**Kick-off: floor-cleaning store robot with two sales trays and a screen**

Convenience-store chains want their aisles swept and wiped during opening hours without taking a clerk from the till. They also want the machine to sell while it works. We plan 1,000 a year. The chains' own shop staff will look after them.

**Cleaning and moving**
- Dry litter on level indoor floors, 5 to 40 °C
- Swept track at least 340 mm wide; litter at a shelf plinth is reached when passing 10 mm from it
- Passes a 450 mm gap, turns on the spot within a 550 mm circle, crosses 5 mm floor strips
- Travels at 0.4 m/s or more
- Holds 1 litre of litter; staff empty it and renew the wiping surface without tools

**Selling**
- Each tray carries 2 kg: six cups 100 mm across side by side, or goods 170 mm tall
- The chains' signage tablet: 10.1 inch, 12 V, VESA 75, its centre at least 800 mm above the floor

**Energy**
- 24 V on board, about 160 W at work, 2.4 hours a charge
- Recharged within 7 hours at the chains' dock: 36 V, 4 A, two contacts 60 mm apart and 104 mm above the floor

**People around it**
- No taller than 1.15 m, no heavier than 22 kg without goods
- Stays upright on a 5 degree slope with both trays loaded
- Senses a frontal touch at 10 N or less
- Emergency stop to ISO 13850

**Cost and shop**
- Parts and assembly: 1,700 euros
- We build light commercial machines. Our press brake folds sheet up to 2 mm, and assembly is by hand at benches.

# The design

### What an aisle and two loaded trays ask

1. **Weight.** I allow 19 kg for the machine and 4 kg for goods: 23 × 9.81 = 226 N. The worst cases are all of it on one wheel or caster, and a push at the screen.

2. **A round body, 360 mm across, with two driven wheels on its cross axis.** The corners of a square body this wide would swing 75 mm past its flanks as it turns beside a shelf. The round one swings out little more than soft brush tips, the sprung bumper and the rear stop button, and needs a 451 mm circle.

### Standing steady under a metre-high sign

3. **Four unsprung swivel casters and sprung drive wheels.** Two casters, 105 mm ahead and behind, would make a diamond with the wheels at ±140 mm; its edge lies only 84 mm from the centre. With four casters the nearest edge is 105 mm away, or 95 mm when the rear casters trail forward. The wheels drop 10 mm into dips but rise only 1 mm before sleeves prop the deck on them. They then act as rigid feet.

4. **Grip limits the drive, not torque.** Four springs of about 12.5 N press the wheel units down with 50 N, and their own 1.9 kg or so adds 19 N. That gives 41 N of grip at a friction of 0.6.
   - Rolling takes about 0.03 × 226 = 7 N, and starting at 0.5 m/s² takes 12 N. Brush drag comes on top and must be tested.
   - The motors give 2 × 1.5 N m / 0.06 m = 50 N.
   - At 80 rpm a 120 mm wheel runs at 0.50 m/s.

5. **The wheel has its own bearings, so the gearbox carries torque only.** With 226 N on one wheel, the inner of its two 6001 bearings sees about 226 × 25/8 = 710 N and the outer 226 × 33/8 = 930 N, against a static rating near 2,400 N. The 12 mm stainless axle bends at 226 × 25 / 170 = 33 MPa. The milled aluminium carrier has two bushes on one rod. A third bush floats in a slot on the second rod, so the rods' pitch may stray by 1 mm.

### From the plinth to the bin

6. **Two side brushes feed a 150 mm roll.** Even a roll as wide as the shell would stop at the flank, short of the plinth, and would take the room of the frame posts. The side brushes reach 16 mm past each flank and inward to ±72 mm, ahead of the roll's ends at ±75 mm.

7. **The brush head floats.** It slides on one rod and runs on two rollers, so the tufts bite 1.5 mm. It can lift 7 mm. A 16:48 belt turns 3,600 rpm into 1,200; 0.15 N m × 126 rad/s = 19 W, within the motor's 25 W. A brushed motor serves the price here, as the roll needs no speed control.

8. **The bin is a drawer above the deck.** A fan draws litter up a chimney into it. Below the inlet it holds 164 × 178 × 59 mm = 1.7 litres, less 0.1 for the filter. A quarter turn of a knob draws it onto its gaskets. The mop is a second drawer, held by magnets. Its pad is 136 mm wide, because it must pass between the rear casters.

### Seeing past the mast

9. **The scanner sits between body and mast.** On top of the screen it would look over cartons; in the front cover it would see only half the room. Four 12 mm posts on 108 × 52 mm carry the mast over it. Each hides about 12 degrees, the one beside the mast's two leads about 14.

10. **The mast is a 48 × 2 mm aluminium tube.** A wall of 2.5 mm would add 120 g, most of it high up. A forward push of 35 N at the screen tips the loaded machine. That bends the tube's foot by 35 × 579 / 3,191 = 6 MPa. The bore takes the leads of the screen and the upper stop button, and a nut bar. Split clamps hold the trays without holes in the tube.

### A frame without thick bends

11. **Two flat 4 mm steel plates, joined by posts.** A folded chassis is limited to 2 mm by our brake, which gives an M4 thread under three pitches; 4 mm gives nearly six. A cast chassis needs a costly tool, so the price decides for laser cutting. The front casters screw into a 20 mm steel bridge and the rear ones into aluminium arms. Both are tied to the two plates, so blows don't bend a plate alone.

### Touch, stop and charge

12. **A sprung bumper stands 18 mm proud.** It cuts two light beams after 1.5 mm, at 2 × 0.3 N/mm × 11.5 mm = 6.9 N. After 14 mm, rubber buffers meet the bridge. The guide slots are longer still, so the screws take no blow.

13. **Two latching stop buttons, on the rear and on top of the mast.** From the front nobody can reach the rear one. The mast ends at 1,000 mm, so the upper button's head stands at 1,000 + 3 + 15 = 1,018 mm, 17 mm above the screen and in reach from all sides. It is pressed straight down, along the mast. Each button has two contacts, in series with the other's. Each pair opens one of two relays in series that feed the wheel, brush and fan motors. Only the start button brings them back.

14. **A 24 V, 20 Ah pack sits low between the plates.** 480 Wh × 0.8 / 160 W = 2.4 h. A charger board turns the dock's 36 V into 4 A at the pack's voltage, of which the electronics take 1 A: 16 Ah / 3 A = 5.3 h. In air of 40 °C its converter may reach 125 °C, so a thermistor beside it turns the current down above 110 °C. If the heat grows with the current, 4 × 70 / 85 = 3.3 A are left: 16 Ah / 2.3 A = 7.0 h.

### Making

- **Covers, trays, bin, duct and brush head:** moulded ABS. At 1,000 sets a year I expect the tools to pay, which has to be costed. Walls have draft, and most moulds need no slides.
- **Plates and brackets:** laser-cut; only sheet of 1.5 and 2 mm is folded.
- **Posts, rods, axles and pins:** turned from bar.
- **Clamp halves:** die-cast, as 4,000 a year share one die.
- **Hubs:** glass-filled nylon with TPU tyres moulded on.
- **Bought:** motors, fan, casters, brushes, bearings, belt, battery, sensors, computer, tablet and buttons.
- **Leads:** most of those from below rise through four deck grommets. The leads of the rear buttons and charging pads drop into open notches in the rim. The leads of the screen and the upper stop button run inside the mast, and each has a coupling under the top plate.

### Assembly

1. Build the wheel modules and the brush head at the bench.
2. Fit skirt blocks, side motors and mop rails to the floor plate, then the head, modules, rods and springs.
3. Add casters and posts, then the deck.
4. From below, fit roll, guard and side brushes; then the bumper from the front.
5. Fit battery, duct, fan, bin bay and boards.
6. Close the covers; add top plate, scanner, mast, trays, upper stop button and screen.

**Service:** bin and cloth come out by hand. The battery lifts out through the deck once the drawer and a strap are off. A wheel module slides out sideways once the top with its mast, both shells, its side skirt, its skirt block and four rod screws are off. Three thumb screws free the roll.

### Check against the brief

- **Swept track 340 mm:** met, 392 mm
- **Plinth at 10 mm:** met, 16 mm reach
- **450 mm gap:** met, 392 mm
- **550 mm circle:** met, 451 mm
- **5 mm strips:** missed from rest, to be tested with a run-up. The front casters carry about 70 N, and a square edge asks for 70 × 13.2 / 15 = 62 N, more than the grip. The rear ones carry the other 226 − 69 − 70 = 87 N and ask for 77 N. At 0.5 m/s the machine has 2.9 J; lifting both pairs takes 0.35 + 0.44 = 0.79 J. Larger casters, front and rear, and stronger wheel springs must bring both forces below what drag leaves of the grip; sizes have to be worked out.
- **0.4 m/s:** met, 0.50
- **1 litre, no tools:** met by volume, 1.6 litres. One litre already reaches the filter's lower edge, so suction with a full bin is to be tested
- **2 kg a tray:** to be tested
- **Six cups:** met, seven fit
- **Goods 170 mm tall:** met, 181 mm under the screen lead's bush at the mast
- **Tablet and its height:** met, VESA 75 at 921 mm
- **24 V, 160 W, 2.4 h:** the voltage is met. The run time isn't shown: 384 Wh / (134 + 27) W = 2.4 h leaves no margin, and the draw is an estimate. Draw and usable charge must be measured, also at 5 °C; if they give less than 2.4 h, the pack must grow
- **Dock and 7 h:** the contacts' spacing and height are met. They lie about 25 mm behind the bumper's face, so the dock's reach is to be tested, and so is the charging time, 5.3 h before the final taper. In air of 40 °C the 7 h are missed by calculation: the throttled current takes 7.0 h, and the taper comes on top. A tablet asleep at the dock would free up to 8 W / 24 V = 0.3 A, and 16 Ah / 2.6 A = 6.2 h would leave 0.8 h for the taper; this has to be tried
- **Height 1.15 m:** met, 1.02 m
- **22 kg:** met, 19 kg estimated
- **5 degree slope:** to be tested; I estimate 10 degrees rearward
- **Touch at 10 N:** 6.9 N without friction; off-centre touches to be tested
- **ISO 13850:** to be tested; the upper stop button, at 1,018 mm, can be reached from the front
- **5 to 40 °C:** to be tested, above all the charger's thermistor, which must hold the converter near 110 °C in the warmest air
- **1,700 euros:** not costed. Flat plates, bought casters and the brushed roll motor serve it.

**Must change:**
- About 11 N rearward at the screen can already lift the empty machine's front casters. At the upper stop button 11 × 921 / 1,018 = 10 N are enough, so a hasty slap aslant from the front may tip it too. A child could pull or push it over, so the casters, already at the rim, must stand further apart under a wider body with low ballast; as 22 kg and the 29 mm a side left in the 450 mm gap give only about 216 × (95 + 29) / 921 = 29 N, which a child can still pull, the chains must also be asked for more width or weight.
- There is no holding brake. On 5 degrees 226 × 0.087 = 20 N beats 7 N of drag, so both wheel motors need spring-applied brakes with a hand release. Only 14 mm lies between the motors' ends, so the brakes' place has to be worked out.

**Trade-offs I accept:**
- The wiped track is only 136 mm wide.
- The scanner has four blind sectors.
- The roll is reached from below.

**Next.** The changes to casters and springs, to stance and ballast, and to the brakes are not in the model that follows, and all hold up its release:
1. Settle width and weight with the chains, then size stance, casters and springs together, since stronger springs let the machine tip at a smaller pull; test pulls and strips.
2. Draw and try the brakes; try the stop, and the charger with the tablet asleep.
3. Weigh and cost it again.

design.py (build123d, millimetres) builds the pieces and their assembly, and ends with product, the parts list, where each made piece names the folder of its shop programs. Its other words: bodies: what moves as one, the first standing still; joins: how the copies of a body hold; joints: a tree, each at 0 in the pose drawn; stops: copies that meet at the end of a range; couples: gears, screws, belts and cables; rolls: how it runs on the floor; springs: their two ends; cables: drawn only; order: each copy with the way it comes from, and how far; show: about six seconds of the product at work; along: threaded on before the wire is fixed; carries: the load of its use; yearly: how many are made in a year; spec: the ratings, loads, sizes and flows of such a product; drives: what moves each axis; tools: tool points with their payload. Part 1 of 4:

FILE: design.py
"""Floor-cleaning store robot with two sales trays and a screen. It sweeps toward +y; screen, bin drawer and rear buttons face -y."""
import functools
import math

from build123d import *


# ---- Covers
BODY_R, WALL, SEAM, DRAFT, LEAST_DRAFT = 180, 3, 0.8, 1, 0.6
ROOM_R = BODY_R - WALL
SKIRT_Z, FLAP_TOP, SKIRT_KNEE, SKIRT_TOP, SHELL_TOP = 18, 49, 57, 87, 288
FLAP_X, SLOPE_X = 111, 150
SKIRT_END = 20
SKIRT_SCREW_Y, SKIRT_SCREW_Z = -28, 35
LEDGE_R, LEDGE_PLAY, LEDGE_LAP, TONGUE_H = 174.5, 0.2, 4, 6
SCOOP_Z, SCOOP_R, SCOOP_DEPTH = 218, 200, 2.5
SWITCH_Z, SWITCH_W, SWITCH_H = 120, 13, 19
SWITCH_L, SWITCH_TAB = 10, 3.5
TAB_T, TAB_W = 3, 16
SHELL_TAB, SKIRT_TAB, FLAP_TAB = (156, 55), (141, -84), (30, -164)
DOOR_W, DOOR_H, DOOR_Z, DOOR_CORNER = 302, 170, 189, 8
DOOR_LUGS, DOOR_LUG_H = ((-127, 13), (0, 16), (127, 13)), 2
FIELD_W, FIELD_H, FIELD_Z, FIELD_RISE, FIELD_BLEND = 92, 64, 231, 1.5, 1.2
GRIP_W, GRIP_H, GRIP_Z, GRIP_Y = 86, 21, 213, -161
GROOVES, GROOVE_H, GROOVE_DEPTH = ((160, 234), (142, 250), (124, 266)), 9, 1.2
DOOR_RIB_ZS, DOOR_RIB_W, DOOR_RIB_H, DOOR_CROWN = (115, 133, 169, 190), 280, 3, 0.1
FIN_X, FIN_Y, FIN_W, FIN_LEAD = 146.5, -81, 12, 20  # centring fins behind the door, and the angle of their noses
KNOB_D, KNOB_Z, KNOB_SEAT_Y = 30, 244, -171
KNOB_STEM_D, CUP_WALL, CAM_LAND, PEG_D = 10, 2.5, 0.5, 4.4
CAM_T, CAM_REACH, CAM_W, CAM_HEEL, CAM_SQUARE = 4, 33, 20, 15, 7.5
CAM_WING, CAM_WING_R, CAM_RAMP = 45, 19, 6  # how far the wing leads, its inner radius and its slope
CUP_BACK_Y = KNOB_SEAT_Y + CUP_WALL
CAM_Y, KEEPER_Z = CUP_BACK_Y + CAM_LAND + 0.2, KNOB_Z + CAM_REACH - 4.5
POD_W, POD_H, POD_Z, POD_Y, POD_FLARE = 85, 33, 81, -172, 25
BACKING_X, BACKING_Y, BACKING_ZS, BACKING_W, BACKING_T, BACKING_PLAY = 103, -131, (65, 71), 32, 1.6, 0.2  # ribs that back the button recess
STOP_HOLE, BUTTON_HOLE, BUTTON_X, LEGEND_T = 22.3, 16.2, 28, 1  # 22.3 and 16.2: panel holes of IEC 60947-5-1
RING_TOP, RING_BORE_R, RING_ROUND = 301, 143, 6
TOP_R, TOP_T, TOP_SCREW_R = 168, 5, 155
TOP_Z = RING_TOP + TOP_T
BUMPER_TRIP, BUMPER_TRAVEL, BUMPER_GIVE = 1.5, 14, 4  # stroke to the switches' beams, to the rubber buffers, and into them
BUMPER_PROUD = BUMPER_TRAVEL + BUMPER_GIVE
BUMPER_X, BUMPER_SEAT_Y, BUMPER_SPRING_Z, BUMPER_SHELF_Z, BEAM_Y, BEAM_H = 90, 121, 72, 51, 132, 8.5
BUMPER_PIN_X, BUMPER_PIN_Y, BUMPER_PIN_D, BUMPER_SKID_X, BUMPER_FLANGE = 99, 128, 5, 93.5, 15
BUMPER_TONGUE_H, BUMPER_TONGUE_Y, BUMPER_TONGUE_Z = 60, -8, (SKIRT_Z + SKIRT_TOP) / 2
BUMPER_SPRING, BUMPER_SPRING_L = (10, 0.7, 10, 48), 38  # outside, wire, active coils, free length; fitted length
BUMPER_BUFFER, BUMPER_BUFFER_X, BUMPER_BUFFER_Z = (16, 8, 12), 47, 64  # outside, bore, length
CAMERA_Z, CAMERA_Y, SONAR_X, SONAR_Y, SONAR_Z, SONAR_D = 205, 150, 36, 158, 245, 18
PAD_W, PAD_H, PAD_T, PAD_X, PAD_Z, PAD_Y = 30, 15, 2, 30, 104, 171
VENT_ZS, VENT_X = (140, 148, 156, 164), 60

# ---- Mast, trays and screen
POST_D = 12
MAST_POST_X, MAST_POST_Y, FOOT_Z, FOOT_T = 54, 26, 336, 6
MAST_D, MAST_WALL, MAST_TOP = 48, 2, 1000  # the stop button on it clears the screen
MAST_Z = FOOT_Z + FOOT_T
LEAD_GUARD_T, LEAD_SLOT_W = 1.5, 11
LIDAR_D, LIDAR_H, LIDAR_SCREW_R = 68, 22, 26
TRAY_D, TRAY_H, TRAY_ZS, TRAY_DRAFT = 344, 65, (363, 623), 0.7
TRAY_FLOOR, TRAY_RIBS, TRAY_SCREW = 16, 24, 26
CLAMP_R, CLAMP_FLANGE_R, CLAMP_FLANGE_T, CLAMP_H, CLAMP_SLIT = 27, 45, 5, 19, 1
CLAMP_LUG_Y, CLAMP_LUG_T, CLAMP_LUG_Z, CLAMP_SEAT = 31, 7, -13, 2
SCREEN_W, SCREEN_H, SCREEN_Z, SCREEN_RIM = 248, 160, 921, 4
TABLET_T, HOLDER_BACK, DISPLAY_W, DISPLAY_H = 9, 2.5, 214, 130
VESA, SCREEN_BRACKET_T, SCREEN_BOLT_Z = 75, 2, 25  # VESA MIS-D 75, M4
HOLDER_Y = -MAST_D / 2
NUT_BAR = (12, 6, 62)
LEAD_D, LEAD_HOLE, LEAD_HOLE_D = 3.5, (-40, -22.15), 12
SCREEN_LEAD, STOP_LEAD, STOP_RISE = (-41, -20.3), (-39, -24), (2, -3.7)  # where the two leads pass that hole, and where the stop button's rises in the mast
LEAD_HOLE_Z, LEAD_BUSH_D, SOCKET_X, SOCKET_Z = 833, 16, -42, 864
COUPLING_Y, STOP_COUPLING_Y, COUPLING_L, COUPLING_Z = 12, -60, 30, 284

# ---- Frame
PLATE_R, PLATE_T, FLOOR_Z, DECK_Z = 172, 4, 25, 121
FLOOR_TOP, DECK_TOP = FLOOR_Z + PLATE_T, DECK_Z + PLATE_T
SHEET_T, BRACKET_T = 1.5, 2
UPPER_POSTS = [(TOP_SCREW_R * math.cos(math.radians(a)), TOP_SCREW_R * math.sin(math.radians(a))) for a in (45, 135, 225, 315)]
MAST_POSTS = [(s * MAST_POST_X, t * MAST_POST_Y) for s in (-1, 1) for t in (-1, 1)]
FRONT_POST, REAR_POST, FRONT_CASTER, FRONT_STAY_X = (111, 94), (110, -56), (57, 133), 24
ARM_TURN, ARM_CASTER, ARM_STAY, ARM_END = 12, 50.5, 73, 10  # a rear arm's slant; from its post to its caster and to its stay; what stands beyond
REAR_CASTER, REAR_STAY = ((REAR_POST[0] - reach * math.sin(math.radians(ARM_TURN)), REAR_POST[1] - reach * math.cos(math.radians(ARM_TURN))) for reach in (ARM_CASTER, ARM_STAY))
CASTERS, TIES, STAYS = ([(s * x, y) for x, y in pair for s in (-1, 1)] for pair in ((FRONT_CASTER, REAR_CASTER), (FRONT_POST, REAR_POST), ((FRONT_STAY_X, FRONT_CASTER[1]), REAR_STAY)))
LOWER_POSTS, SPIGOT_D, SPIGOT_L = TIES + STAYS, 7, 3
CASTER_D, CASTER_W, CASTER_TRAIL, CASTER_H, CASTER_ROOM, CASTER_THREAD = 40, 14, 10, 54, 66, 8
BRIDGE_T, BRIDGE_REAR, BRIDGE_WAIST, BRIDGE_FRONT, BRIDGE_X = 20, 99, 113, 143, 72
BRIDGE_TOP, POST_FOOT_D, POST_FOOT_BORE, TIE_WASHER_T = CASTER_H + BRIDGE_T, 16, 5.2, 1
GROMMETS, GROMMET_HOLE = [(s * 130, t * 68) for s in (-1, 1) for t in (-1, 1)], 28
NOTCH_R, NOTCH_W, NOTCH_ANGLES = 165, 12, (67, 223, 317)  # for the leads of the front shell, and of the rear shell
CLIFF_R, CLIFF_ANGLES, SENSOR_EAR, SENSOR_H, LENS_HOLE = 163, (46, 134, 292, 248), 12, 14, 8.4
BLOCK_FACE_X, BLOCK_BAY_X, BLOCK_T, BLOCK_FEET = 170, 157.5, 2 * (SKIRT_SCREW_Z - FLOOR_TOP), [(136, -70), (148, -70)]
BATTERY, BATTERY_Y, BATTERY_GRIP = (136, 88, 94), -64, (6, 26, 18)
BATTERY_REAR, WELL_W, PLUG_WELL = BATTERY_Y - BATTERY[1] / 2, 166, (64, 34)
BATTERY_PLUG, BATTERY_PLUG_AT, BATTERY_SOCKET_L = (16, 8, 16), (15, 104), 7  # XT60
BATTERY_PEGS = [(s * 28, BATTERY_Y + t * 30) for s in (-1, 1) for t in (-1, 1)]
STRAP_W, STRAP_PAD_T = 40, 3
STRAP_SCREWS = [(0, BATTERY_REAR - PLUG_WELL[1] - 9), (0, BATTERY_REAR + BATTERY[1] + 9)]
SADDLE_AT, SADDLE_Z, WHEEL_LEAD_D = (91, -35), 105, 4.5
BUMPER_FEET = [(s * BUMPER_X + t * 7, BUMPER_SEAT_Y - 13) for s in (-1, 1) for t in (-1, 1)]

# ---- Drive module
TRACK, WHEEL_D, WHEEL_W, HUB_D = 280, 120, 30, 106
WHEEL_DROP, WHEEL_RISE = 10, 1  # the wheels follow dips on their springs, but bear rigidly as soon as the robot leans
AXLE_Z = WHEEL_D / 2
CARRIER_X, CARRIER_T, CARRIER_L, CARRIER_H, CARRIER_LIP = 95, 26, 78, 38, 2
ROD_X, ROD_Y, ROD_D, BUSH_D, BUSH_L, BUFFER_D = CARRIER_X + CARRIER_T / 2, 29, 8, 12, 12, 14
BUSH_SLOT, ROD_ROOM_D = (14, BUSH_D + 0.1, BUSH_L + 0.2), 10  # length, width and depth of the floating bush's slot, and the hole under it
WHEEL_BAY_X, WHEEL_BAY_L, WHEEL_ARCH_L = (TRACK - WHEEL_W) / 2 - 3, WHEEL_D - 3, 70
BEARING_D, BEARING_BORE, BEARING_W = 28, 12, 8  # 6001-2RS
BEARING_GRIP = 0.006  # k5, on the seat of each inner ring
BEARING_X = CARRIER_X + CARRIER_T - CARRIER_LIP - 2 * BEARING_W
MOTOR_PLATE_T, MOTOR_PLATE_W, PLATE_SCREW_Y, PLATE_SCREW_Z = 4, 44, 17, 14.5
GEARBOX_D, GEARBOX_PCD, GEARBOX_PILOT, GEARBOX_SHAFT = 36, 28, 20, 8
GEARBOX_X = CARRIER_X - MOTOR_PLATE_T
AXLE_X, AXLE_END, AXLE_FLATS, AXLE_FLATS_X, COLLAR_D = 94, 146, 10, 126, 19
KEY_W, KEY_L, KEY_X, KEY_SEAT = 2, 8, 94.5, 1.2  # DIN 6885
WHEEL_SPRING = (18.5, 1.2, 8, 65)  # outside, wire, active coils, free length
CARRIER_TOP, STOP_FLANGE_D, STOP_FLANGE_T = AXLE_Z + CARRIER_H / 2, 19, 2
SPRING_Z, BUFFER_BORE, BUFFER_T = CARRIER_TOP + STOP_FLANGE_T, 9, AXLE_Z - CARRIER_H / 2 - WHEEL_DROP - FLOOR_TOP
STOP_SLEEVE_L = DECK_Z - WHEEL_RISE - BUFFER_T - CARRIER_TOP
SLEEVE = (BEARING_D - 0.1, 23, BEARING_X - CARRIER_X)  # outside, bore, length

# ---- Cleaning parts
ROLL_D, ROLL_L, ROLL_Y, ROLL_CORE_D, BRISTLE_BITE = 50, 150, 68, 26, 1.5
ROLL_Z = ROLL_D / 2 - BRISTLE_BITE
CHANNEL_R, CHANNEL_WALL, CHANNEL_LEFT, CHANNEL_RIGHT = 27, 2.5, -82, 76
CHANNEL_OUT = CHANNEL_R + CHANNEL_WALL
FRONT_LIP_Z, CHEEK_Z, CHEEK_FLAT, CHEEK_TAIL, RAMP = 12, 3, (-44, 12), -53, 30
CHEEK_XS = (CHANNEL_RIGHT + CHANNEL_WALL / 2, CHANNEL_LEFT - CHANNEL_WALL / 2)
ROLLER_D, ROLLER_W, ROLLER_HUB_D, ROLLER_HUB_L, ROLLER_Y, ROLLER_HOLE_D = 16, 5, 6, 6, 30, 3.2
BLADE_TIP, BLADE_ANGLE, BLADE_W, BLADE_T, BLADE_LAND = -13.5, 33, 17, 1.2, 8
HEAD_ROD, HEAD_DROP, HEAD_RISE, TOWER_D, YAW_RIB_X, BUMP_STOP_L = (0, 29), 3, 7, 17.6, 68, 32
TOWER_Z, TOWER_TOP = FLOOR_TOP + BUFFER_T + HEAD_DROP, DECK_Z - BUMP_STOP_L - HEAD_RISE
ROLL_BEARING_D, ROLL_BEARING_BORE, ROLL_BEARING_W = 19, 6, 6  # 626-2RS
DRIVE_BEARING_X, IDLE_BEARING_X, IDLE_FLOAT = 78, 86, 0.7
EARS, INSERT_D = [(-50, ROLL_Y - 38), (50, ROLL_Y - 38), (0, ROLL_Y + 38)], 4
STUB_D, STUB_GRIP, PULLEY_SEAT_D, DRIVE_PLUG_D, DRIVE_PLUG_FLATS, DRIVE_PLUG_L = 8, 18, 5, 10, 7.5, 6
BELT_PITCH, BELT_W, BELT_X, BELT_CENTRES, ROLL_TEETH, MOTOR_TEETH = 2, 6, 94, 57.1, 48, 16  # GT2, 180 long
BRUSH_MOTOR_Z, BRUSH_MOTOR_X, BRUSH_MOTOR_PCD, BRUSH_MOTOR_BOSS = ROLL_Z + BELT_CENTRES, DRIVE_BEARING_X + 2 * ROLL_BEARING_W, 29, 17.5
BRUSH_SHAFT_D, BRUSH_MOTOR_L = 5, 66
DRIVE_SCREWS = [(-22, 5), (22, 5), (0, 21)]  # ahead of the roll's axis, and above it
COVER_R, COVER_WALL, COVER_X = 18.4, 1.7, 104
SIDE_X, SIDE_Y, SIDE_R, SIDE_PCD, SIDE_SCREW_Z, SIDE_TURNS = 134, 94, 62, 17, 18, (210, 270)
SIDE_MOTOR_TURN = 35  # its two screws lie along the floor plate's rim
CHIMNEY_W, CHIMNEY_L, CHIMNEY_R, CHIMNEY_TOP = 41, 23, 3, 140
TAPE_T, WIPER_W, WIPER_GAP = 2, 5, 2.3  # felt tape, which slides in the duct
TAPE_W, TAPE_GAP, MOUTH_FLARE = 3, 1.4, 0.9  # foam tape, the gap that squeezes it by 30%, and the lead-in
BIN_W, BIN_REAR, BIN_FRONT, BIN_Z, BIN_TOP, BIN_WALL = 170, -135, 49, 130, 232, 2.2
BIN_EAR_X, BIN_EAR_ZS, BIN_EAR_T, SKID_X = 94, (152, 214), 2.5, 42
PORT_D, INLET_Z, FAN_X, FAN_Z, FAN_SCREW = 32, 207, -58, 182, 27
BIN_EAR_Y, DRAWER_TRAVEL = BIN_REAR + 0.6, 240
GASKET_D, GASKET_BORE, GASKET_T, GASKET_SQUEEZE = 44, 34, 5, 1.3
FILTER_D, FILTER_LAND = 44, 3  # the filter's flange, and the bin's wall at its upright seat
FILTER_SEAT = FILTER_LAND + GASKET_T - GASKET_SQUEEZE
LATCH_PLAY = 0.7  # how far the locked drawer backs off before cam, keeper and top ring bear
PORT_Y = BIN_FRONT + GASKET_T - GASKET_SQUEEZE - LATCH_PLAY  # duct and fan bracket are set to this in the play of their screw holes
DUCT_TOP, DUCT_WALL, DUCT_SCREWS = 233, 2.2, [(0, ROLL_Y + t * 23) for t in (-1, 1)]
DUCT_FOOT_W, DUCT_FOOT_L, DUCT_FOOT_T = 40, 60, 2
FAN_FOOT = [(FAN_X - 18, 68), (FAN_X + 18, 68)]
BAY_X, BAY_Z, BAY_REAR, BAY_FRONT, BAY_FOOT = 86, 236, -95, 48, 16
BAY_FLARE, BAY_WING_Z, BAY_LIP_Y, BAY_LIP_L = 15, 131, -128, 10
BAY_TOP = BAY_Z + SHEET_T
BAY_SCREWS = [(s * 96, y) for s in (-1, 1) for y in (-62, 12)]
BIN_SENSOR_AT = (70, -68)
MOP_W, MOP_FRONT, MOP_REAR, CLOTH_T, HOOK_T = 136, 5, -55, 3, 1  # it passes between the rear casters however they stand
MOP_RAMP_L, CLOTH_RAMP_L, MOP_TONGUE_Z = 12.4, 15.5, 11.5
MOP_X, MOP_Y, MOP_Z, MOP_LIFT, MOP_DROP, MOP_PIN_D, MOP_PLAY = 30, -138, 17.5, 5, 2, 4, 0.6
RAIL_X, RAIL_Y, RAIL_L, RAIL_W, RAIL_T, RAIL_LIP, RAIL_SLOT, RAIL_PITCH = 40, -93, 114, 10, 4.5, 6, 2.6, 90
SLEDGE_Z, MOP_TRAVEL = FLOOR_Z - RAIL_SLOT, 200
MAGNET_D, MAGNET_T, MAGNET_X, MAGNET_Y, MAGNET_Z = 10, 4, 9, -155.5, FLOOR_Z + PLATE_T / 2

# ---- Electronics
BOARD_T, STANDOFF_L, BOARD_INSET = 1.6, 10, 4
CONTROL_SIZE, CONTROL_AT, CONTROL_MID_Y = (102, 160), (-29, -37), -32
POWER_SIZE, POWER_AT = (70, 84), (66, 94)
CHARGER_SIZE, CHARGER_AT = (80, 46), (-14, 123)
THERMAL_PAD, THERMAL_PAD_AT = (30, 30, 7), (12, 5)  # its place is from the charger board's middle
COMPUTER_SIZE, COMPUTER_AT, PORT_X = (56, 85), (54, -15), 9.5
CAMERA_FOOT, CAMERA_SCREW_X = [(-20, 160), (20, 160)], 22.5
SPEAKER_AT, SPEAKER_EARS = (-75, 118), 26
# Where each keyed plug stands on its board: x, y from the board's middle
CONTROL_PLUGS = {
    "left brush": (-44, 64), "left front cliff": (-44, 50), "left bumper": (-44, 36), "left wheel": (-44, 16), "left rear cliff": (-44, -4), "start": (-44, -18), "stop": (-44, -50),
    "fan": (-29, 73), "left sonar": (-14, 73), "right sonar": (-1, 73), "nose cliff": (11, 73), "link": (25, 73),
    "right brush": (44, 64), "roll": (44, 52), "right front cliff": (44, 39), "right bumper": (44, 26), "right wheel": (44, 7), "right rear cliff": (44, -13), "feed": (43, -60),
    "release": (34, -20), "computer": (20, -27), "bin": (33, -27)}
POWER_PLUGS = {"battery": (28, -25), "switch": (28, -2), "charge": (8, 35), "feed": (-25, -26), "link": (-29, -10), "computer": (-28, 4), "screen": (-29, 20)}
CHARGER_PLUGS = {"pads": (33, 3), "charge": (-6, -16)}
# What the two leads between the boards carry, from pin 1 on. Both are wired pin for pin
LINK_PINS, CHARGE_PINS = ["+24V", "GND", "GND", "CHARGE_OFF", "CHARGE_I", "DOCK_V"], ["GND", "CHARGE_OFF", "CHARGE_I", "DOCK_V", "FUSED"]

CLEAR = {3: 3.4, 4: 4.5, 5: 5.5}  # ISO 273 clearance holes
SINK, TAPPING_CLEAR = {3: 6.8, 4: 9, 5: 11.2}, 3.9  # countersinks for ISO 10642; clearance for a 3.5 tapping screw
UP = (Align.CENTER, Align.CENTER, Align.MIN)
DOWN = (Align.CENTER, Align.CENTER, Align.MAX)
SIDES = (-1, 1)
FAR = 400


def tan(degrees):
    return math.tan(math.radians(degrees))


def polar(r, degrees):
    return r * math.cos(math.radians(degrees)), r * math.sin(math.radians(degrees))


def across(y):
    """The upright plane at y, seen from the screen's side: its x and y are the product's x and z, and it faces -y."""
    return Plane.XZ.offset(-y)


def corners(size, at=(0, 0)):
    """The four screw places of a circuit board."""
    return [(at[0] + s * (size[0] / 2 - BOARD_INSET), at[1] + t * (size[1] / 2 - BOARD_INSET)) for s in SIDES for t in SIDES]


def turned(points, plane=Plane.XY, arc=360):
    """A body of revolution about the plane's normal, from (radius, height) points; a third number rounds that corner."""
    with BuildPart() as body:
        with BuildSketch(Plane(plane.origin, x_dir=plane.x_dir, z_dir=-plane.y_dir)) as section:
            with BuildLine():
                Polyline(*[point[:2] for point in points], close=True)
            make_face()
            for r, z, blend in (point for point in points if len(point) == 3):
                fillet(section.vertices().sort_by_distance((r, z))[0], blend)
        revolve(axis=Axis(plane.origin, plane.z_dir), revolution_arc=arc)
    return body.part


def tube(outer_d, inner_d, z0, z1, plane=Plane.XY):
    return turned([(inner_d / 2, z0), (outer_d / 2, z0), (outer_d / 2, z1), (inner_d / 2, z1)], plane)


def block(x0, x1, y0, y1, z0, z1):
    return Solid.make_box(abs(x1 - x0), abs(y1 - y0), abs(z1 - z0), Plane((min(x0, x1), min(y0, y1), min(z0, z1))))


def pad(plane, at, w, h, corner, depth, draft=0):
    """A rounded rectangle on the plane, drawn out over depth; it narrows by the draft."""
    with BuildPart() as body:
        with BuildSketch(plane):
            with Locations(at):
                if w == h == 2 * corner:
                    Circle(corner)
                elif 2 * corner == h:
                    SlotOverall(w, h)
                elif 2 * corner == w:
                    SlotOverall(h, w, rotation=90)
                elif corner:
                    RectangleRounded(w, h, corner)
                else:
                    Rectangle(w, h)
        extrude(amount=depth, taper=draft)
    return body.part


def pin(plane, at, d, depth, draft=0):
    return pad(plane, at, d, d, d / 2, depth, draft)


def drum(r, inner_r=0):
    return tube(2 * r, 2 * inner_r, 0, FAR)


def folded(plane, path, t, width):
    """Sheet of thickness t, bent along the path of its middle with an inside radius of t, and drawn out over width."""
    points = [Vector(*p) for p in path]
    normals = [Vector(a.Y - b.Y, b.X - a.X).normalized() for a, b in zip(points, points[1:])]
    shifts = [normals[0], *((a + b) / (1 + a.dot(b)) for a, b in zip(normals, normals[1:])), normals[-1]]
    with BuildPart() as sheet:
        with BuildSketch(plane) as section:
            with BuildLine():
                Polyline(*[p + n * t / 2 for p, n in zip(points, shifts)], *[p - n * t / 2 for p, n in zip(points[::-1], shifts[::-1])], close=True)
            make_face()
            for corner, shift, before, after in zip(points[1:-1], shifts[1:-1], normals, normals[1:]):
                inward = math.copysign(t / 2, before.cross(after).Z)
                fillet(section.vertices().sort_by_distance(corner + shift * inward)[0], t)
                fillet(section.vertices().sort_by_distance(corner - shift * inward)[0], 2 * t)
        extrude(amount=width, dir=plane.z_dir)
    return sheet.part


def prism(plane, points, depth):
    """A polygon on the plane, drawn out over depth."""
    with BuildPart() as body:
        with BuildSketch(plane):
            with BuildLine():
                Polyline(*points, close=True)
            make_face()
        extrude(amount=depth, dir=plane.z_dir)
    return body.part


def holes(plane, places, d, depth=60):
    """Cutters for holes square to the plane, to both sides of it."""
    return [pin(plane.offset(-depth / 2), at, d, depth) for at in places]


# ======== Covers: moulded ABS

def screw_tab(x, y, z, way, forked=True):
    """A level tab from a cover's wall (which lies toward -y) to a screw at x, y. It is drafted all round, bears at height z on two rails and is thick toward way."""
    tip, rail = y + TAB_W / 2, 0.5
    with BuildPart() as tab:
        add(pad(across(tip), (x, z + way * (TAB_T + rail) / 2), TAB_W, TAB_T - rail, 0, 60, -LEAST_DRAFT))
        with BuildSketch(Plane.XY.offset(z)):
            with Locations(*[(x + side * 3.7, tip - 30) for side in SIDES]):
                Trapezoid(2.2, 60, 90 - LEAST_DRAFT)
        extrude(amount=way * 1.5)
        if forked:
            with BuildSketch(Plane.XY.offset(z)):
                with Locations((x, y)):
                    Circle(CLEAR[4] / 2)
                    Trapezoid(CLEAR[4] + 40 * tan(DRAFT), 20, 90 + DRAFT, align=(Align.CENTER, Align.MIN))
            extrude(amount=10, both=True, mode=Mode.SUBTRACT)
        add(drum(ROOM_R + 2.5), mode=Mode.INTERSECT)
    return tab.part


def scoop(side, deeper=0):
    """The shallow hand hollow in each flank."""
    return pin(across(1), (side * (BODY_R + SCOOP_R - SCOOP_DEPTH), SCOOP_Z), 2 * (SCOOP_R + deeper), 60, -DRAFT)


def skirt_zone(side, grow):
    """What a side skirt takes of the drum: a short upright edge, a slope, then level."""
    with BuildPart() as zone:
        with BuildSketch(across(SKIRT_END + 5)):
            with BuildLine():
                Polyline(*[(side * x, z) for x, z in ((FLAP_X - grow, 0), (FLAP_X - grow, SKIRT_KNEE + grow / 2), (SLOPE_X - grow / 3, SKIRT_TOP + grow), (FAR, SKIRT_TOP + grow), (FAR, 0))], close=True)
            make_face()
        extrude(amount=FAR, dir=(0, -1, 0))
    return zone.part


def door_zone(grow):
    return pad(across(-80), (0, DOOR_Z), DOOR_W + 2 * grow - 0.4, DOOR_H + 2 * grow - 1.4, DOOR_CORNER + grow, 120, -LEAST_DRAFT)


def door_lug(x, w, grow=0):
    sill = DOOR_Z - DOOR_H / 2
    return block(x - w / 2 - grow, x + w / 2 + grow, -200, -60, sill - 1, sill + DOOR_LUG_H + grow)


def half_shell(bottom, switch_side):
    """Half of the white drum, facing -y, with its tongue, hand hollows, deck tabs and its half of the switch opening."""
    top, tongue = SHELL_TOP - SEAM / 2, ROOM_R - LEDGE_PLAY
    with BuildPart() as shell:
        add(turned([(ROOM_R, bottom), (BODY_R, bottom), (BODY_R, top - 0.1), (tongue, top + 0.4), (tongue, top + TONGUE_H - 2), (tongue - 0.8, top + TONGUE_H), (LEDGE_R, top + TONGUE_H), (LEDGE_R, top - 2), (ROOM_R, top - 6)], Plane.XY.rotated((0, 0, 180)), 180))
        for side in SIDES:
            add(scoop(side, WALL) & drum(ROOM_R + 1))
            add(scoop(side), mode=Mode.SUBTRACT)
            add(screw_tab(side * SHELL_TAB[0], -SHELL_TAB[1], DECK_TOP, 1))
        add(block(-FAR, FAR, -SEAM / 2, FAR, 0, FAR), mode=Mode.SUBTRACT)
        add(block(switch_side * 170, switch_side * FAR, -SWITCH_W / 2 - 0.1, 1, SWITCH_Z - SWITCH_H / 2 - 0.1, SWITCH_Z + SWITCH_H / 2 + 0.1), mode=Mode.SUBTRACT)
    return shell.part


def pod_zone(grow, y):
    return pad(across(y), (0, POD_Z), POD_W + 2 * grow, POD_H + 2 * grow, POD_H / 2 + grow, 16, -POD_FLARE)


@functools.cache
def make_rear_shell():
    with BuildPart() as shell:
        add(half_shell(FLAP_TOP + SEAM / 2, -1))
        for side in SIDES:
            add(skirt_zone(side, SEAM / 2), mode=Mode.SUBTRACT)
        # Drawer opening, with a ledge behind the door's edge and three lugs on the sill
        add(door_zone(LEDGE_LAP) & drum(ROOM_R + 1, LEDGE_R))
        add(door_zone(-LEDGE_LAP), mode=Mode.SUBTRACT)
        add((door_zone(0) & drum(FAR, ROOM_R - LEDGE_PLAY)).cut(*[door_lug(*lug) for lug in DOOR_LUGS]), mode=Mode.SUBTRACT)
        # Keeper for the latch cam, with ramps that draw the bin onto its gaskets
        with BuildSketch(Plane.XY.offset(KEEPER_Z), mode=Mode.PRIVATE) as ramps:
            with Locations((0, CAM_Y - 0.1)):
                Trapezoid(16 + 20 / tan(14), 10, 14, align=(Align.CENTER, Align.MAX))
        add(pad(across(CAM_Y + 1), (0, KEEPER_Z), 42, 2.4, 0, 12, -DRAFT) & extrude(ramps.sketch, amount=3, both=True, mode=Mode.PRIVATE) & drum(LEDGE_R + 0.6))
        # Ribs close round the outer corners of the caster arms, so that a kick at the stop button goes into the frame
        arm_end = Pos(*REAR_POST) * Rot(0, 0, -ARM_TURN) * block(-BRIDGE_T, BRIDGE_T / 2 + BACKING_PLAY, -ARM_STAY - ARM_END - BACKING_PLAY, 0, CASTER_H, BRIDGE_TOP)
        for z in BACKING_ZS:
            rib = (pad(across(BACKING_Y), (BACKING_X, z), BACKING_W, BACKING_T, 0, 32, -LEAST_DRAFT) & drum(ROOM_R + 1)) - arm_end
            add([rib, rib.mirror(Plane.YZ)])
        # Button recess
        add(pod_zone(2, POD_Y + WALL) & drum(ROOM_R + 1))
        add(pod_zone(0, POD_Y), mode=Mode.SUBTRACT)
        with BuildSketch(across(POD_Y + WALL)):
            with Locations((0, POD_Z)):
                Circle(STOP_HOLE / 2)
            with Locations(*[(side * BUTTON_X, POD_Z) for side in SIDES]):
                Circle(BUTTON_HOLE / 2)
        extrude(amount=WALL + 1, mode=Mode.SUBTRACT)
    return shell.part


def sonar_seat(side, wider=0, deeper=0):
    return pin(across(-SONAR_Y - 7 - deeper), (side * SONAR_X, SONAR_Z), SONAR_D + 2 * wider, 16, -LEAST_DRAFT)


def pad_pocket(side, wider=0, deeper=0):
    return pad(across(deeper - PAD_Y), (side * PAD_X, PAD_Z), PAD_W + 0.6 + 2 * wider, PAD_H + 0.6 + 2 * wider, 2.3 + wider, 14, -DRAFT)


@functools.cache
def make_front_shell():
    """Camera window, sonar seats, exhaust slots and charging pad seats"""
    with BuildPart() as shell:
        add(half_shell(SKIRT_TOP + SEAM / 2, 1))
        for side in SIDES:
            add(sonar_seat(side, 2.5) & drum(ROOM_R + 1))
            add(sonar_seat(side), mode=Mode.SUBTRACT)
            add(pad_pocket(side, 2.5, WALL) & drum(ROOM_R + 1))
            add(pad_pocket(side), mode=Mode.SUBTRACT)
        with BuildSketch(across(-140)):
            with Locations((0, CAMERA_Z)):
                SlotOverall(74, 22)
            with Locations(*[(side * PAD_X, PAD_Z) for side in SIDES]):
                Circle(CLEAR[3] / 2)
            with Locations(*[(side * VENT_X, z) for side in SIDES for z in VENT_ZS]):
                SlotOverall(44, 3.5)
        extrude(amount=50, mode=Mode.SUBTRACT)
    return shell.part


def skirt_band(top):
    """The lowest band of the drum, with its rounded lower edge."""
    with BuildPart() as band:
        add(tube(2 * BODY_R, 2 * ROOM_R, SKIRT_Z, top, Plane.XY.rotated((0, 0, 90))))
        fillet(band.faces().sort_by(Axis.Z)[0].outer_wire().edges(), 2)
    return band.part


@functools.cache
def make_right_skirt():
    face = Plane.YZ.offset(BLOCK_FACE_X)
    with BuildPart() as skirt:
        add(skirt_band(SKIRT_TOP))
        add(skirt_zone(1, -SEAM / 2), mode=Mode.INTERSECT)
        add(block(0, FAR, SKIRT_END, FAR, 0, FAR), mode=Mode.SUBTRACT)
        add(screw_tab(SKIRT_TAB[1], -SKIRT_TAB[0], FLOOR_Z, -1).rotate(Axis.Z, 90))
        # The bumper's tongue runs under this rib, far behind its front guides, so that its springs can't cock it
        rib_at = ((BUMPER_TONGUE_Y + SKIRT_END) / 2, BUMPER_TONGUE_Z + BUMPER_TONGUE_H / 2 + 1.3)
        add(pad(face, rib_at, SKIRT_END - BUMPER_TONGUE_Y - 1, 1.7, 0, 10, -LEAST_DRAFT) & drum(ROOM_R + 1))
        add(pin(face, (SKIRT_SCREW_Y, SKIRT_SCREW_Z), 10.5, 10, -DRAFT) & drum(ROOM_R + 1))
        add(pin(face.offset(2.5), (SKIRT_SCREW_Y, SKIRT_SCREW_Z), 6.4, 10, -DRAFT), mode=Mode.SUBTRACT)
        add(pin(face, (SKIRT_SCREW_Y, SKIRT_SCREW_Z), CLEAR[3], 3), mode=Mode.SUBTRACT)
    return skirt.part


def make_left_skirt():
    with BuildPart() as skirt:
        add(mirror(make_right_skirt(), Plane.YZ, mode=Mode.PRIVATE))
    return skirt.part


def make_mop_flap():
    """The front of the mop's drawer. Fingers hook under its lower edge."""
    with BuildPart() as flap:
        add(skirt_band(FLAP_TOP - SEAM / 2))
        add(block(-FLAP_X + SEAM / 2, FLAP_X - SEAM / 2, -FAR, 0, 0, FAR), mode=Mode.INTERSECT)
        # Tabs for the mop bracket, and seats for the two magnets that hold it to the floor plate's edge
        for side in SIDES:
            add(screw_tab(side * FLAP_TAB[0], FLAP_TAB[1], SLEDGE_Z + BRACKET_T, 1))
            face, at = across(MAGNET_Y), (side * MAGNET_X, MAGNET_Z)
            add(pin(face, at, MAGNET_D + 3.6, 26, -LEAST_DRAFT) & drum(ROOM_R + 1))
            add([pin(face, at, MAGNET_D + 0.2, MAGNET_T, LEAST_DRAFT), pin(face, at, MAGNET_D - 1.2, 26, LEAST_DRAFT) & drum(ROOM_R)], mode=Mode.SUBTRACT)
    return flap.part


def bumper_slot(x):
    """It outlasts the stroke, so that a blow ends on the buffers and never on the screws."""
    stroke = BUMPER_PROUD + 2
    return pad(Plane.XY.offset(FLOOR_Z + 2), (x, BUMPER_PROUD - BUMPER_PIN_Y - stroke / 2), BUMPER_PIN_D + 1.2, BUMPER_PIN_D + 0.1 + stroke, BUMPER_PIN_D / 2, -60)


def nose_holes():
    return [pin(Plane.XY.offset(FLOOR_TOP + 2), (0, y), d, -60) for y, d in ((-CLIFF_R, LENS_HOLE), (SENSOR_EAR - CLIFF_R, CLEAR[3]))]


def cross_peg(y, at, span, t):
    """Two crossed ribs from the bumper's wall to y."""
    return [pad(across(y), at, w, h, 0, 32, -LEAST_DRAFT) & drum(ROOM_R + 1) for w, h in ((span, t), (t, span))]


BUFFER_SEAT_Y = BRIDGE_FRONT + BUMPER_BUFFER[2] - BUMPER_GIVE


@functools.cache
def make_bumper():
    """Sprung front band, built facing -y and pushed right home"""
    inside, top, (buffer_d, buffer_bore, _) = drum(ROOM_R + 1), SKIRT_TOP - SEAM / 2, BUMPER_BUFFER
    spring_y = BUMPER_PROUD - BUMPER_SEAT_Y - BUMPER_SPRING_L
    with BuildPart() as bumper:
        add(skirt_band(top))
        add(block(-FAR, FAR, -SKIRT_END - 1, FAR, 0, FAR), mode=Mode.SUBTRACT)
        # A flange covers the gap in front of the shell
        flange = turned([(ROOM_R + 1, top), (ROOM_R - BUMPER_FLANGE - 1, top - 0.45), (ROOM_R - BUMPER_FLANGE - 1, top - 2.05), (ROOM_R + 1, top - 2.5)], Plane.XY.rotated((0, 0, 90)))
        add((flange - pin(Plane.XY, (0, BUMPER_FLANGE), 2 * ROOM_R, FAR)) & block(-SLOPE_X, SLOPE_X, -FAR, 0, 0, FAR))
        # Shelf for the foremost cliff sensor
        add(screw_tab(0, SENSOR_EAR - CLIFF_R, FLOOR_TOP, -1, forked=False))
        add(nose_holes(), mode=Mode.SUBTRACT)
        for side in SIDES:
            # A tongue runs inside each skirt
            add(pad(across(-BUMPER_TONGUE_Y), (side * (ROOM_R - 2.5), BUMPER_TONGUE_Z), 1.6, BUMPER_TONGUE_H, 0, 52, -LEAST_DRAFT) & inside)
            add(pad(across(-SKIRT_END - 1), (side * (ROOM_R - 1), BUMPER_TONGUE_Z), 3, BUMPER_TONGUE_H - 2, 0, 6, -LEAST_DRAFT) & inside)
            # A slotted tab under the floor plate and a skid on it
            add(screw_tab(side * BUMPER_PIN_X, BUMPER_PROUD + 2 - BUMPER_PIN_Y, FLOOR_Z - 0.1, -1, forked=False))
            add(bumper_slot(side * BUMPER_PIN_X), mode=Mode.SUBTRACT)
            add(pad(across(BUMPER_PROUD - BUMPER_PIN_Y), (side * BUMPER_SKID_X, FLOOR_TOP + 4.4), 1.8, 8, 0, 50, -LEAST_DRAFT) & inside)
            # Spring peg, and the flag that cuts the switch's beam
            at = (side * BUMPER_X, BUMPER_SPRING_Z)
            add(cross_peg(spring_y, at, 13, 2) + cross_peg(spring_y + 5.5, at, 8.2, 1.4))
            add(pad(across(BUMPER_PROUD - BEAM_Y - BUMPER_TRIP), (side * BUMPER_X, BUMPER_SHELF_Z + BEAM_H), 1.8, 5, 0, 45, -LEAST_DRAFT) & inside)
            # Seat and peg of the rubber buffer, which meets the caster bridge
            seat, at = across(-BUFFER_SEAT_Y), (side * BUMPER_BUFFER_X, BUMPER_BUFFER_Z)
            add((pin(seat, at, buffer_d, 28, -LEAST_DRAFT) - pin(seat, at, buffer_d - 3.6, 28, LEAST_DRAFT)) & inside)
            add(cross_peg(-BUFFER_SEAT_Y, at, buffer_d - 2, 1.6) + cross_peg(5 - BUFFER_SEAT_Y, at, buffer_bore - 0.3, 1.2))
    return bumper.part


def make_bumper_buffer():
    return tube(*BUMPER_BUFFER[:2], 0, BUMPER_BUFFER[2])


def bin_lean(z):
    """How far the bin's drafted walls have come in at height z."""
    return (BIN_TOP - z) * tan(LEAST_DRAFT)


@functools.cache
def make_bin_door():
    face_r = BODY_R + FIELD_RISE
    with BuildPart() as door:
        with BuildSketch(Plane.XZ):
            with BuildLine():
                low, high = DOOR_Z - DOOR_H / 2 - 1, DOOR_Z + DOOR_H / 2 + 1
                for r in (ROOM_R, BODY_R):
                    Spline((r - DOOR_CROWN, low), (r, DOOR_Z), (r - DOOR_CROWN, high))
                for z in (low, high):
                    Line((ROOM_R - DOOR_CROWN, z), (BODY_R - DOOR_CROWN, z))
            make_face()
        revolve(axis=Axis.Z)
        add(door_zone(-0.6), mode=Mode.INTERSECT)
        for lug in DOOR_LUGS:
            add(door_lug(*lug, 0.5), mode=Mode.SUBTRACT)
        for z, length in GROOVES:
            add(pad(across(-100), (0, z), length, GROOVE_H, GROOVE_H / 2, 100) & drum(FAR, BODY_R - GROOVE_DEPTH), mode=Mode.SUBTRACT)
        for z in DOOR_RIB_ZS:
            add(pad(across(-100), (0, z), DOOR_RIB_W, 0.9, 0, 80, -LEAST_DRAFT) & drum(ROOM_R + 1, ROOM_R - DOOR_RIB_H))
        # Two fins centre the door in the shell's opening before its edge and notches arrive there
        for side in SIDES:
            fin = pad(across(FIN_Y), (side * (FIN_X - FIN_W / 2), DOOR_RIB_ZS[-1]), FIN_W, 1.8, 0, 40, -LEAST_DRAFT) & drum(ROOM_R + 1)
            add(fin - prism(Plane.XY, [(side * (FIN_X - 4), FIN_Y + 1), (side * (FIN_X + 1), FIN_Y + 1), (side * (FIN_X + 1), FIN_Y + 1 - 5 / tan(FIN_LEAD))], FAR))
        # Raised field, with a blended edge
        with BuildPart() as field:
            add(pad(across(-160), (0, FIELD_Z), FIELD_W, FIELD_H, 6, 30) & drum(face_r, ROOM_R + 1))
            fillet([edge for edge in field.edges() if math.hypot(edge.center().X, edge.center().Y) > face_r - 0.01], FIELD_BLEND)
        add(pad(across(-160), (0, FIELD_Z), FIELD_W - 6, FIELD_H - 6, 3, 30) & drum(face_r - WALL), mode=Mode.SUBTRACT)
        # Grip pocket, open upward so that the fingers hook behind the skin
        add(pad(across(GRIP_Y + 2.5), (0, GRIP_Z - 2.5), GRIP_W + 4, GRIP_H, 3, 24, -DRAFT) & drum(face_r - 1))
        add(pad(across(GRIP_Y), (0, GRIP_Z), GRIP_W - 1, GRIP_H - 1, 2, 24, -DRAFT), mode=Mode.SUBTRACT)
        # Cup for the knob
        add(pin(across(CUP_BACK_Y), (0, KNOB_Z), KNOB_D + 5.5, 14, -DRAFT) & drum(face_r - 1))
        add(pin(across(KNOB_SEAT_Y), (0, KNOB_Z), KNOB_D + 1, 14, -DRAFT), mode=Mode.SUBTRACT)
        add(pin(across(CUP_BACK_Y), (0, KNOB_Z), KNOB_STEM_D + 0.4, 3), mode=Mode.SUBTRACT)
        # A land for the cam's heel, and two pegs that end its quarter turn
        add(tube(KNOB_D + 5.5, 21, -CAM_LAND, 0, Plane((0, CUP_BACK_Y, KNOB_Z), x_dir=(1, 0, 0), z_dir=(0, -1, 0))))
        for x, z in ((-(CAM_W + PEG_D) / 2, 9), (9, -(CAM_W + PEG_D) / 2)):
            add(pin(across(CUP_BACK_Y), (x, KNOB_Z + z), PEG_D, -3))
        # Bosses for the bin
        for side in SIDES:
            for z in BIN_EAR_ZS:
                add(pin(across(BIN_EAR_Y + bin_lean(z)), (side * BIN_EAR_X, z), 7, 24, -DRAFT) & drum(ROOM_R + 1))
                add(pin(across(BIN_EAR_Y + bin_lean(z)), (side * BIN_EAR_X, z), 2.9, 15, LEAST_DRAFT), mode=Mode.SUBTRACT)
    return door.part


def make_knob():
    """A dished disc with a grip bar. Its seat is z = 0; the stem, with a square for the cam, points down."""
    shoulder = KNOB_SEAT_Y - CAM_Y
    with BuildPart() as knob:
        add(turned([(0, 0), (KNOB_D / 2, 0), (KNOB_D / 2 - 0.2, 10), (KNOB_D / 2 - 1.8, 10), (KNOB_D / 2 - 3, 2.5, 1), (0, 2.5)]))
        add(pad(Plane.XY.offset(2), (0, 0), 4, KNOB_D - 2.5, 0, 9, 2))
        add(pin(Plane.XY, (0, 0), KNOB_STEM_D + 0.1, shoulder - CAM_T + 0.05, LEAST_DRAFT))
        add(tube(2 * KNOB_STEM_D, 0, -10, shoulder) - pad(Plane.XY.offset(shoulder), (0, 0), CAM_SQUARE, CAM_SQUARE, 0, -8, LEAST_DRAFT), mode=Mode.SUBTRACT)
        add(pin(Plane.XY.offset(2.1), (0, 0), 2.2, -12, -LEAST_DRAFT), mode=Mode.SUBTRACT)
    return knob.part


def make_latch_cam():
    """The ramp on its wing meets the keeper first, and draws the bin in over half of the knob's turn"""
    with BuildPart() as cam:
        with BuildSketch() as outline:
            with BuildLine():
                Polyline((0, 0), (0, 2 * CAM_REACH), polar(2 * CAM_REACH, 90 + CAM_WING), close=True)
            make_face()
            Circle(CAM_WING_R, mode=Mode.SUBTRACT)
            Circle(CAM_W / 2)
            Rectangle(CAM_W, 2 * CAM_REACH, align=(Align.CENTER, Align.MIN))
            Rectangle(CAM_W / 2, CAM_HEEL, align=(Align.CENTER, Align.MAX))
            Circle(CAM_REACH, mode=Mode.INTERSECT)
            corners_along_y = outline.vertices().sort_by(Axis.Y)
            fillet(corners_along_y[:2] + [corners_along_y[-1], outline.vertices().sort_by(Axis.X)[0]], 3)
        extrude(amount=CAM_T, taper=DRAFT)
        add(prism(across(CAM_REACH), [(-2, CAM_T), (-2 - CAM_REACH, CAM_T), (-2 - CAM_REACH, CAM_T - CAM_REACH * tan(CAM_RAMP))], CAM_REACH - CAM_W / 2 - 1), mode=Mode.SUBTRACT)
        with BuildSketch():
            RectangleRounded(CAM_SQUARE + 0.25, CAM_SQUARE + 0.25, 0.5)
        extrude(amount=CAM_T, mode=Mode.SUBTRACT)
    return cam.part


def make_legend_plate():
    with BuildPart() as plate:
        with BuildSketch():
            SlotOverall(POD_W - 0.6, POD_H - 0.6)
            Circle(STOP_HOLE / 2, mode=Mode.SUBTRACT)
            with GridLocations(2 * BUTTON_X, 0, 2, 1):
                Circle(BUTTON_HOLE / 2, mode=Mode.SUBTRACT)
        extrude(amount=LEGEND_T)
    return plate.part


def make_top_ring():
    rim, under = SHELL_TOP + SEAM / 2, RING_TOP - WALL
    with BuildPart() as ring:
        add(turned([(RING_BORE_R, RING_TOP), (BODY_R - 0.3, RING_TOP), (BODY_R, rim), (ROOM_R + 0.2, rim), (ROOM_R, under), (RING_BORE_R, under)]))
        rounds = ring.edges().filter_by(GeomType.CIRCLE)
        fillet(rounds.group_by(Axis.Z)[-1].sort_by(SortBy.RADIUS)[-1], RING_ROUND)
        fillet(ring.edges().filter_by(GeomType.CIRCLE).filter_by_position(Axis.Z, under - 0.1, under + 0.1).sort_by(SortBy.RADIUS)[-1], RING_ROUND - WALL)
        # Bosses for two inserts, and holes that let the frame posts through
        for side in SIDES:
            add(pin(Plane.XY.offset(under), (side * TOP_SCREW_R, 0), 13, -8, DRAFT))
        with Locations(*[(side * TOP_SCREW_R, 0, RING_TOP) for side in SIDES]):
            Hole(3)
        with Locations(*[(x, y, RING_TOP) for x, y in UPPER_POSTS]):
            Hole(POST_D / 2 + 1.25)
    return ring.part


def lidar_screws():
    return [(LIDAR_SCREW_R * math.cos(math.radians(a)), LIDAR_SCREW_R * math.sin(math.radians(a))) for a in (90, 210, 330)]


def top_screws():
    return [*UPPER_POSTS, (-TOP_SCREW_R, 0), (TOP_SCREW_R, 0)]


def make_top_plate():
    with BuildPart() as plate:
        with BuildSketch():
            Circle(TOP_R)
            Circle(9, mode=Mode.SUBTRACT)  # scanner lead
            with Locations(LEAD_HOLE):
                Circle(LEAD_HOLE_D / 2, mode=Mode.SUBTRACT)
            with Locations(*MAST_POSTS):
                Circle(CLEAR[5] / 2, mode=Mode.SUBTRACT)
            with Locations(*lidar_screws()):
                Circle(CLEAR[3] / 2, mode=Mode.SUBTRACT)
        extrude(amount=TOP_T)
        with Locations(*[(x, y, TOP_T) for x, y in top_screws()]):
            CounterSinkHole(CLEAR[5] / 2, SINK[5] / 2, counter_sink_angle=90)
    return plate.part


# ======== Mast, trays and screen

def foot_plate(lead_from, t, bore=0):
    """A plate on the four mast posts, with a slot for the mast's two leads from that radius out to where they rise."""
    reach, way = math.hypot(*LEAD_HOLE), math.degrees(math.atan2(LEAD_HOLE[1], LEAD_HOLE[0]))
    with BuildPart() as plate:
        with BuildSketch():
            RectangleRounded(2 * MAST_POST_X + 18, 2 * MAST_POST_Y + 18, 9)
            if bore:
                Circle(bore / 2, mode=Mode.SUBTRACT)
            with Locations(polar((lead_from + reach - 1) / 2, way)):
                SlotCenterToCenter(reach - 1 - lead_from, LEAD_SLOT_W, rotation=way, mode=Mode.SUBTRACT)
            with Locations(*MAST_POSTS):
                Circle(CLEAR[5] / 2, mode=Mode.SUBTRACT)
        extrude(amount=t)
    return plate.part


def make_mast_foot():
    # The lower tray hides the foot
    return foot_plate(10, FOOT_T, 36)


def make_lead_guard():
    """Closes the foot's slot from below, so that the leads can't sag onto the scanner"""
    return foot_plate(LIDAR_D / 2 + LEAD_SLOT_W / 2, LEAD_GUARD_T)


def make_mast():
    with BuildPart() as mast:
        with BuildSketch():
            Circle(MAST_D / 2)
            Circle(MAST_D / 2 - MAST_WALL, mode=Mode.SUBTRACT)
        extrude(amount=MAST_TOP - MAST_Z)
        # Two holes for the screen bracket's screws and the way out for the screen lead
        for side in SIDES:
            add(pin(across(0), (0, SCREEN_Z + side * SCREEN_BOLT_Z - MAST_Z), CLEAR[5], -MAST_D), mode=Mode.SUBTRACT)
        add(pin(Plane.YZ, (0, LEAD_HOLE_Z - MAST_Z), LEAD_BUSH_D, -MAST_D), mode=Mode.SUBTRACT)
    return mast.part

def make_clamp_half(machined=True):
    """Die-cast half collar on the +x side of the mast. The tray's seat, z = 0, is faced."""
    slit = Plane.YZ.offset(CLAMP_SLIT / 2)
    with BuildPart() as half:
        add(turned([(0, 2), (CLAMP_FLANGE_R, 2), (CLAMP_FLANGE_R, -CLAMP_FLANGE_T + 0.5), (CLAMP_R, -CLAMP_FLANGE_T - 1, 0.6), (CLAMP_R, -CLAMP_FLANGE_T - 3), (MAST_D / 2 + 2, -CLAMP_FLANGE_T - 4, 0.6), (MAST_D / 2 + 2, -CLAMP_H + 1), (0, -CLAMP_H - 2)]))
        for side in SIDES:
            add(pad(slit, (side * (CLAMP_LUG_Y - 2), -CLAMP_H / 2 - 1), 15, CLAMP_H - 2, 2, CLAMP_LUG_T, 2))
        add(tube(MAST_D, 0, -FAR, 3), mode=Mode.SUBTRACT)
        split(bisect_by=slit)
        split(bisect_by=Plane.XY if machined else Plane((0, 0, 1.3), z_dir=(tan(DRAFT), 0, 1)), keep=Keep.BOTTOM)
        if machined:
            add(pin(slit, (-CLAMP_LUG_Y, CLAMP_LUG_Z), CLEAR[4], CLAMP_LUG_T), mode=Mode.SUBTRACT)
            add(pin(slit, (CLAMP_LUG_Y, CLAMP_LUG_Z), 4, CLAMP_LUG_T), mode=Mode.SUBTRACT)
            with Locations(*[(TRAY_SCREW, side * TRAY_SCREW) for side in SIDES]):
                Hole(2)
    return half.part


@functools.cache
def make_tray(drilled=True):
    r, lean, bore = TRAY_D / 2, TRAY_H * tan(TRAY_DRAFT), MAST_D / 2 + 0.3
    top = TRAY_FLOOR + WALL
    with BuildPart() as tray:
        add(turned([(r - lean, 0), (r, TRAY_H), (r - 2.3, TRAY_H), (r - 2.3 - lean, top, 1.2), (bore + 2.5, top, 1.2), (bore + 2.2, top + 12), (bore + 0.3, top + 12), (bore, TRAY_FLOOR), (r - lean - 2.5, TRAY_FLOOR), (r - lean - 2.2, 0)]))
        # Ribs and screw bosses under the floor
        rib = pad(Plane.XY.offset(TRAY_FLOOR), ((r + bore) / 2 + 1, 0), r - bore - 6, 1.8, 0, CLAMP_SEAT - TRAY_FLOOR, DRAFT)
        with PolarLocations(0, TRAY_RIBS):
            add(rib)
        add(turned([(99.1, TRAY_FLOOR), (100.9, TRAY_FLOOR), (100.75, CLAMP_SEAT + 1), (99.25, CLAMP_SEAT + 1)]))
        for x in (-TRAY_SCREW, TRAY_SCREW):
            for y in (-TRAY_SCREW, TRAY_SCREW):
                add(pin(Plane.XY.offset(TRAY_FLOOR), (x, y), 13, CLAMP_SEAT - TRAY_FLOOR, DRAFT))
                add(pin(Plane.XY.offset(CLAMP_SEAT + WALL), (x, y), 8.4, TRAY_FLOOR, -DRAFT), mode=Mode.SUBTRACT)
                add(pin(Plane.XY, (x, y), CLEAR[4], 10), mode=Mode.SUBTRACT)
        # A countersunk eye in each flank
        for side in SIDES if drilled else ():
            with Locations(Plane((side * (r - lean / 2), 0, TRAY_H / 2), z_dir=(side, 0, 0))):
                CounterSinkHole(3, 4.5, 5, 90)
    return tray.part


def make_screen_holder():
    """A shallow tray round the tablet; its back is z = 0."""
    depth = HOLDER_BACK + TABLET_T
    with BuildPart() as holder:
        add(pad(Plane.XY.offset(depth), (0, 0), SCREEN_W, SCREEN_H, 7, -depth, 4))
        fillet(holder.faces().sort_by(Axis.Z)[0].edges(), 2.5)
        add(pad(Plane.XY.offset(HOLDER_BACK), (0, 0), SCREEN_W - 2 * SCREEN_RIM + 0.4, SCREEN_H - 2 * SCREEN_RIM + 1.4, 3.2, TABLET_T, -DRAFT), mode=Mode.SUBTRACT)
        # Two slits set off the lower rail
        for side in SIDES:
            add(pad(Plane.XY.offset(HOLDER_BACK + 3), (side * (SCREEN_W / 2 - 11), -SCREEN_H / 2), 1.2, 12, 0, TABLET_T, -DRAFT), mode=Mode.SUBTRACT)
        with GridLocations(VESA, VESA, 2, 2):
            Hole(CLEAR[4] / 2)
        add(pad(Plane.XY, (SOCKET_X, SOCKET_Z - SCREEN_Z), 18, 12, 3, HOLDER_BACK), mode=Mode.SUBTRACT)  # plug opening
    return holder.part


def make_screen_bracket():
    """A hat section round the mast, with the VESA holes in its brims"""
    t, half_h = SCREEN_BRACKET_T, VESA / 2 + 8
    side_x, back_y, brim_y = MAST_D / 2 + 0.2 + t / 2, MAST_D / 2 + t / 2, HOLDER_Y + t / 2
    with BuildPart() as bracket:
        add(folded(Plane.XY.offset(-half_h), [(-half_h, brim_y), (-side_x, brim_y), (-side_x, back_y), (side_x, back_y), (side_x, brim_y), (half_h, brim_y)], t, 2 * half_h))
        add(holes(across(brim_y), [(s * VESA / 2, u * VESA / 2) for s in SIDES for u in SIDES], CLEAR[4], 6), mode=Mode.SUBTRACT)
        add(holes(across(back_y), [(0, s * SCREEN_BOLT_Z) for s in SIDES], CLEAR[5], 6), mode=Mode.SUBTRACT)
    return bracket.part


def make_nut_bar():
    """Lies inside the mast and takes the bracket's two screws"""
    with BuildPart() as bar:
        Box(*NUT_BAR)
        add(holes(Plane.XZ, [(0, side * SCREEN_BOLT_Z) for side in SIDES], 5), mode=Mode.SUBTRACT)
    return bar.part


# ======== Frame

# Length, diameter or size across flats, thread and its depth
LOWER_POST, UPPER_POST = (DECK_Z - BRIDGE_TOP, POST_D, 5, 15), (RING_TOP - DECK_TOP, POST_D, 5, 12)
MAST_POST, GUIDE_ROD = (FOOT_Z - LEAD_GUARD_T - TOP_Z, POST_D, 5, 9), (DECK_Z - FLOOR_TOP, ROD_D, 4, 9)
ROD_TOMMY = (3, 74)  # cross hole for a tommy bar: diameter, and height on the rod
POST_FOOT_L = CASTER_H - FLOOR_TOP


def make_post(length, d, thread, depth, tommy=None):
    """A round post, faced, chamfered and tapped at both ends."""
    with BuildPart() as post:
        Cylinder(d / 2, length, align=UP)
        chamfer(post.edges().filter_by(GeomType.CIRCLE), 0.5)
        for z, way in ((0, 1), (length, -1)):
            add(pin(Plane.XY.offset(z), (0, 0), thread, way * depth), mode=Mode.SUBTRACT)
        if tommy:
            add(holes(Plane.YZ, [(0, tommy[1])], tommy[0]), mode=Mode.SUBTRACT)
    return post.part


def post_end(flats, spigot):
    """(radius, depth) of the turned end of a hexagon post."""
    r = (SPIGOT_D - 0.1) / 2
    return ([(r - 0.4, 0), (r, 0.4), (r, spigot)] if spigot else []) + [(flats / 2 - 0.2, spigot), (flats / 2 + 1.3, spigot + 0.9)]


def make_hexagon_post(length, flats, thread, depth, spigot=0):
    """A spanner holds it against its screws. Its shoulders lie at z = 0 and at its length; the spigots locate the plates."""
    end = [(0, 0), *post_end(flats, spigot)]
    with BuildPart() as post:
        extrude(hexagon(flats, -spigot), amount=length + 2 * spigot)
        add(turned([(r, z - spigot) for r, z in end] + [(r, length + spigot - z) for r, z in end[::-1]]), mode=Mode.INTERSECT)
        for z, way in ((-spigot, 1), (length + spigot, -1)):
            add(pin(Plane.XY.offset(z), (0, 0), thread, way * depth), mode=Mode.SUBTRACT)
    return post.part


def make_lower_post():
    return make_hexagon_post(*LOWER_POST, SPIGOT_L)


def make_upper_post():
    return make_hexagon_post(*UPPER_POST)


def make_mast_post():
    return make_post(*MAST_POST)


def foot_end():
    """(radius, depth) of each end of a post foot."""
    return [*post_end(POST_D, SPIGOT_L)[:3], (POST_FOOT_D / 2 - 0.4, SPIGOT_L), (POST_FOOT_D / 2, SPIGOT_L + 0.4)]


def make_post_foot():
    """Ties the caster bridge or a caster arm to the floor plate. One screw runs through all three into the post above."""
    end = [(POST_FOOT_BORE / 2, 0), *foot_end()]
    return turned([(r, z - SPIGOT_L) for r, z in end] + [(r, POST_FOOT_L + SPIGOT_L - z) for r, z in end[::-1]])
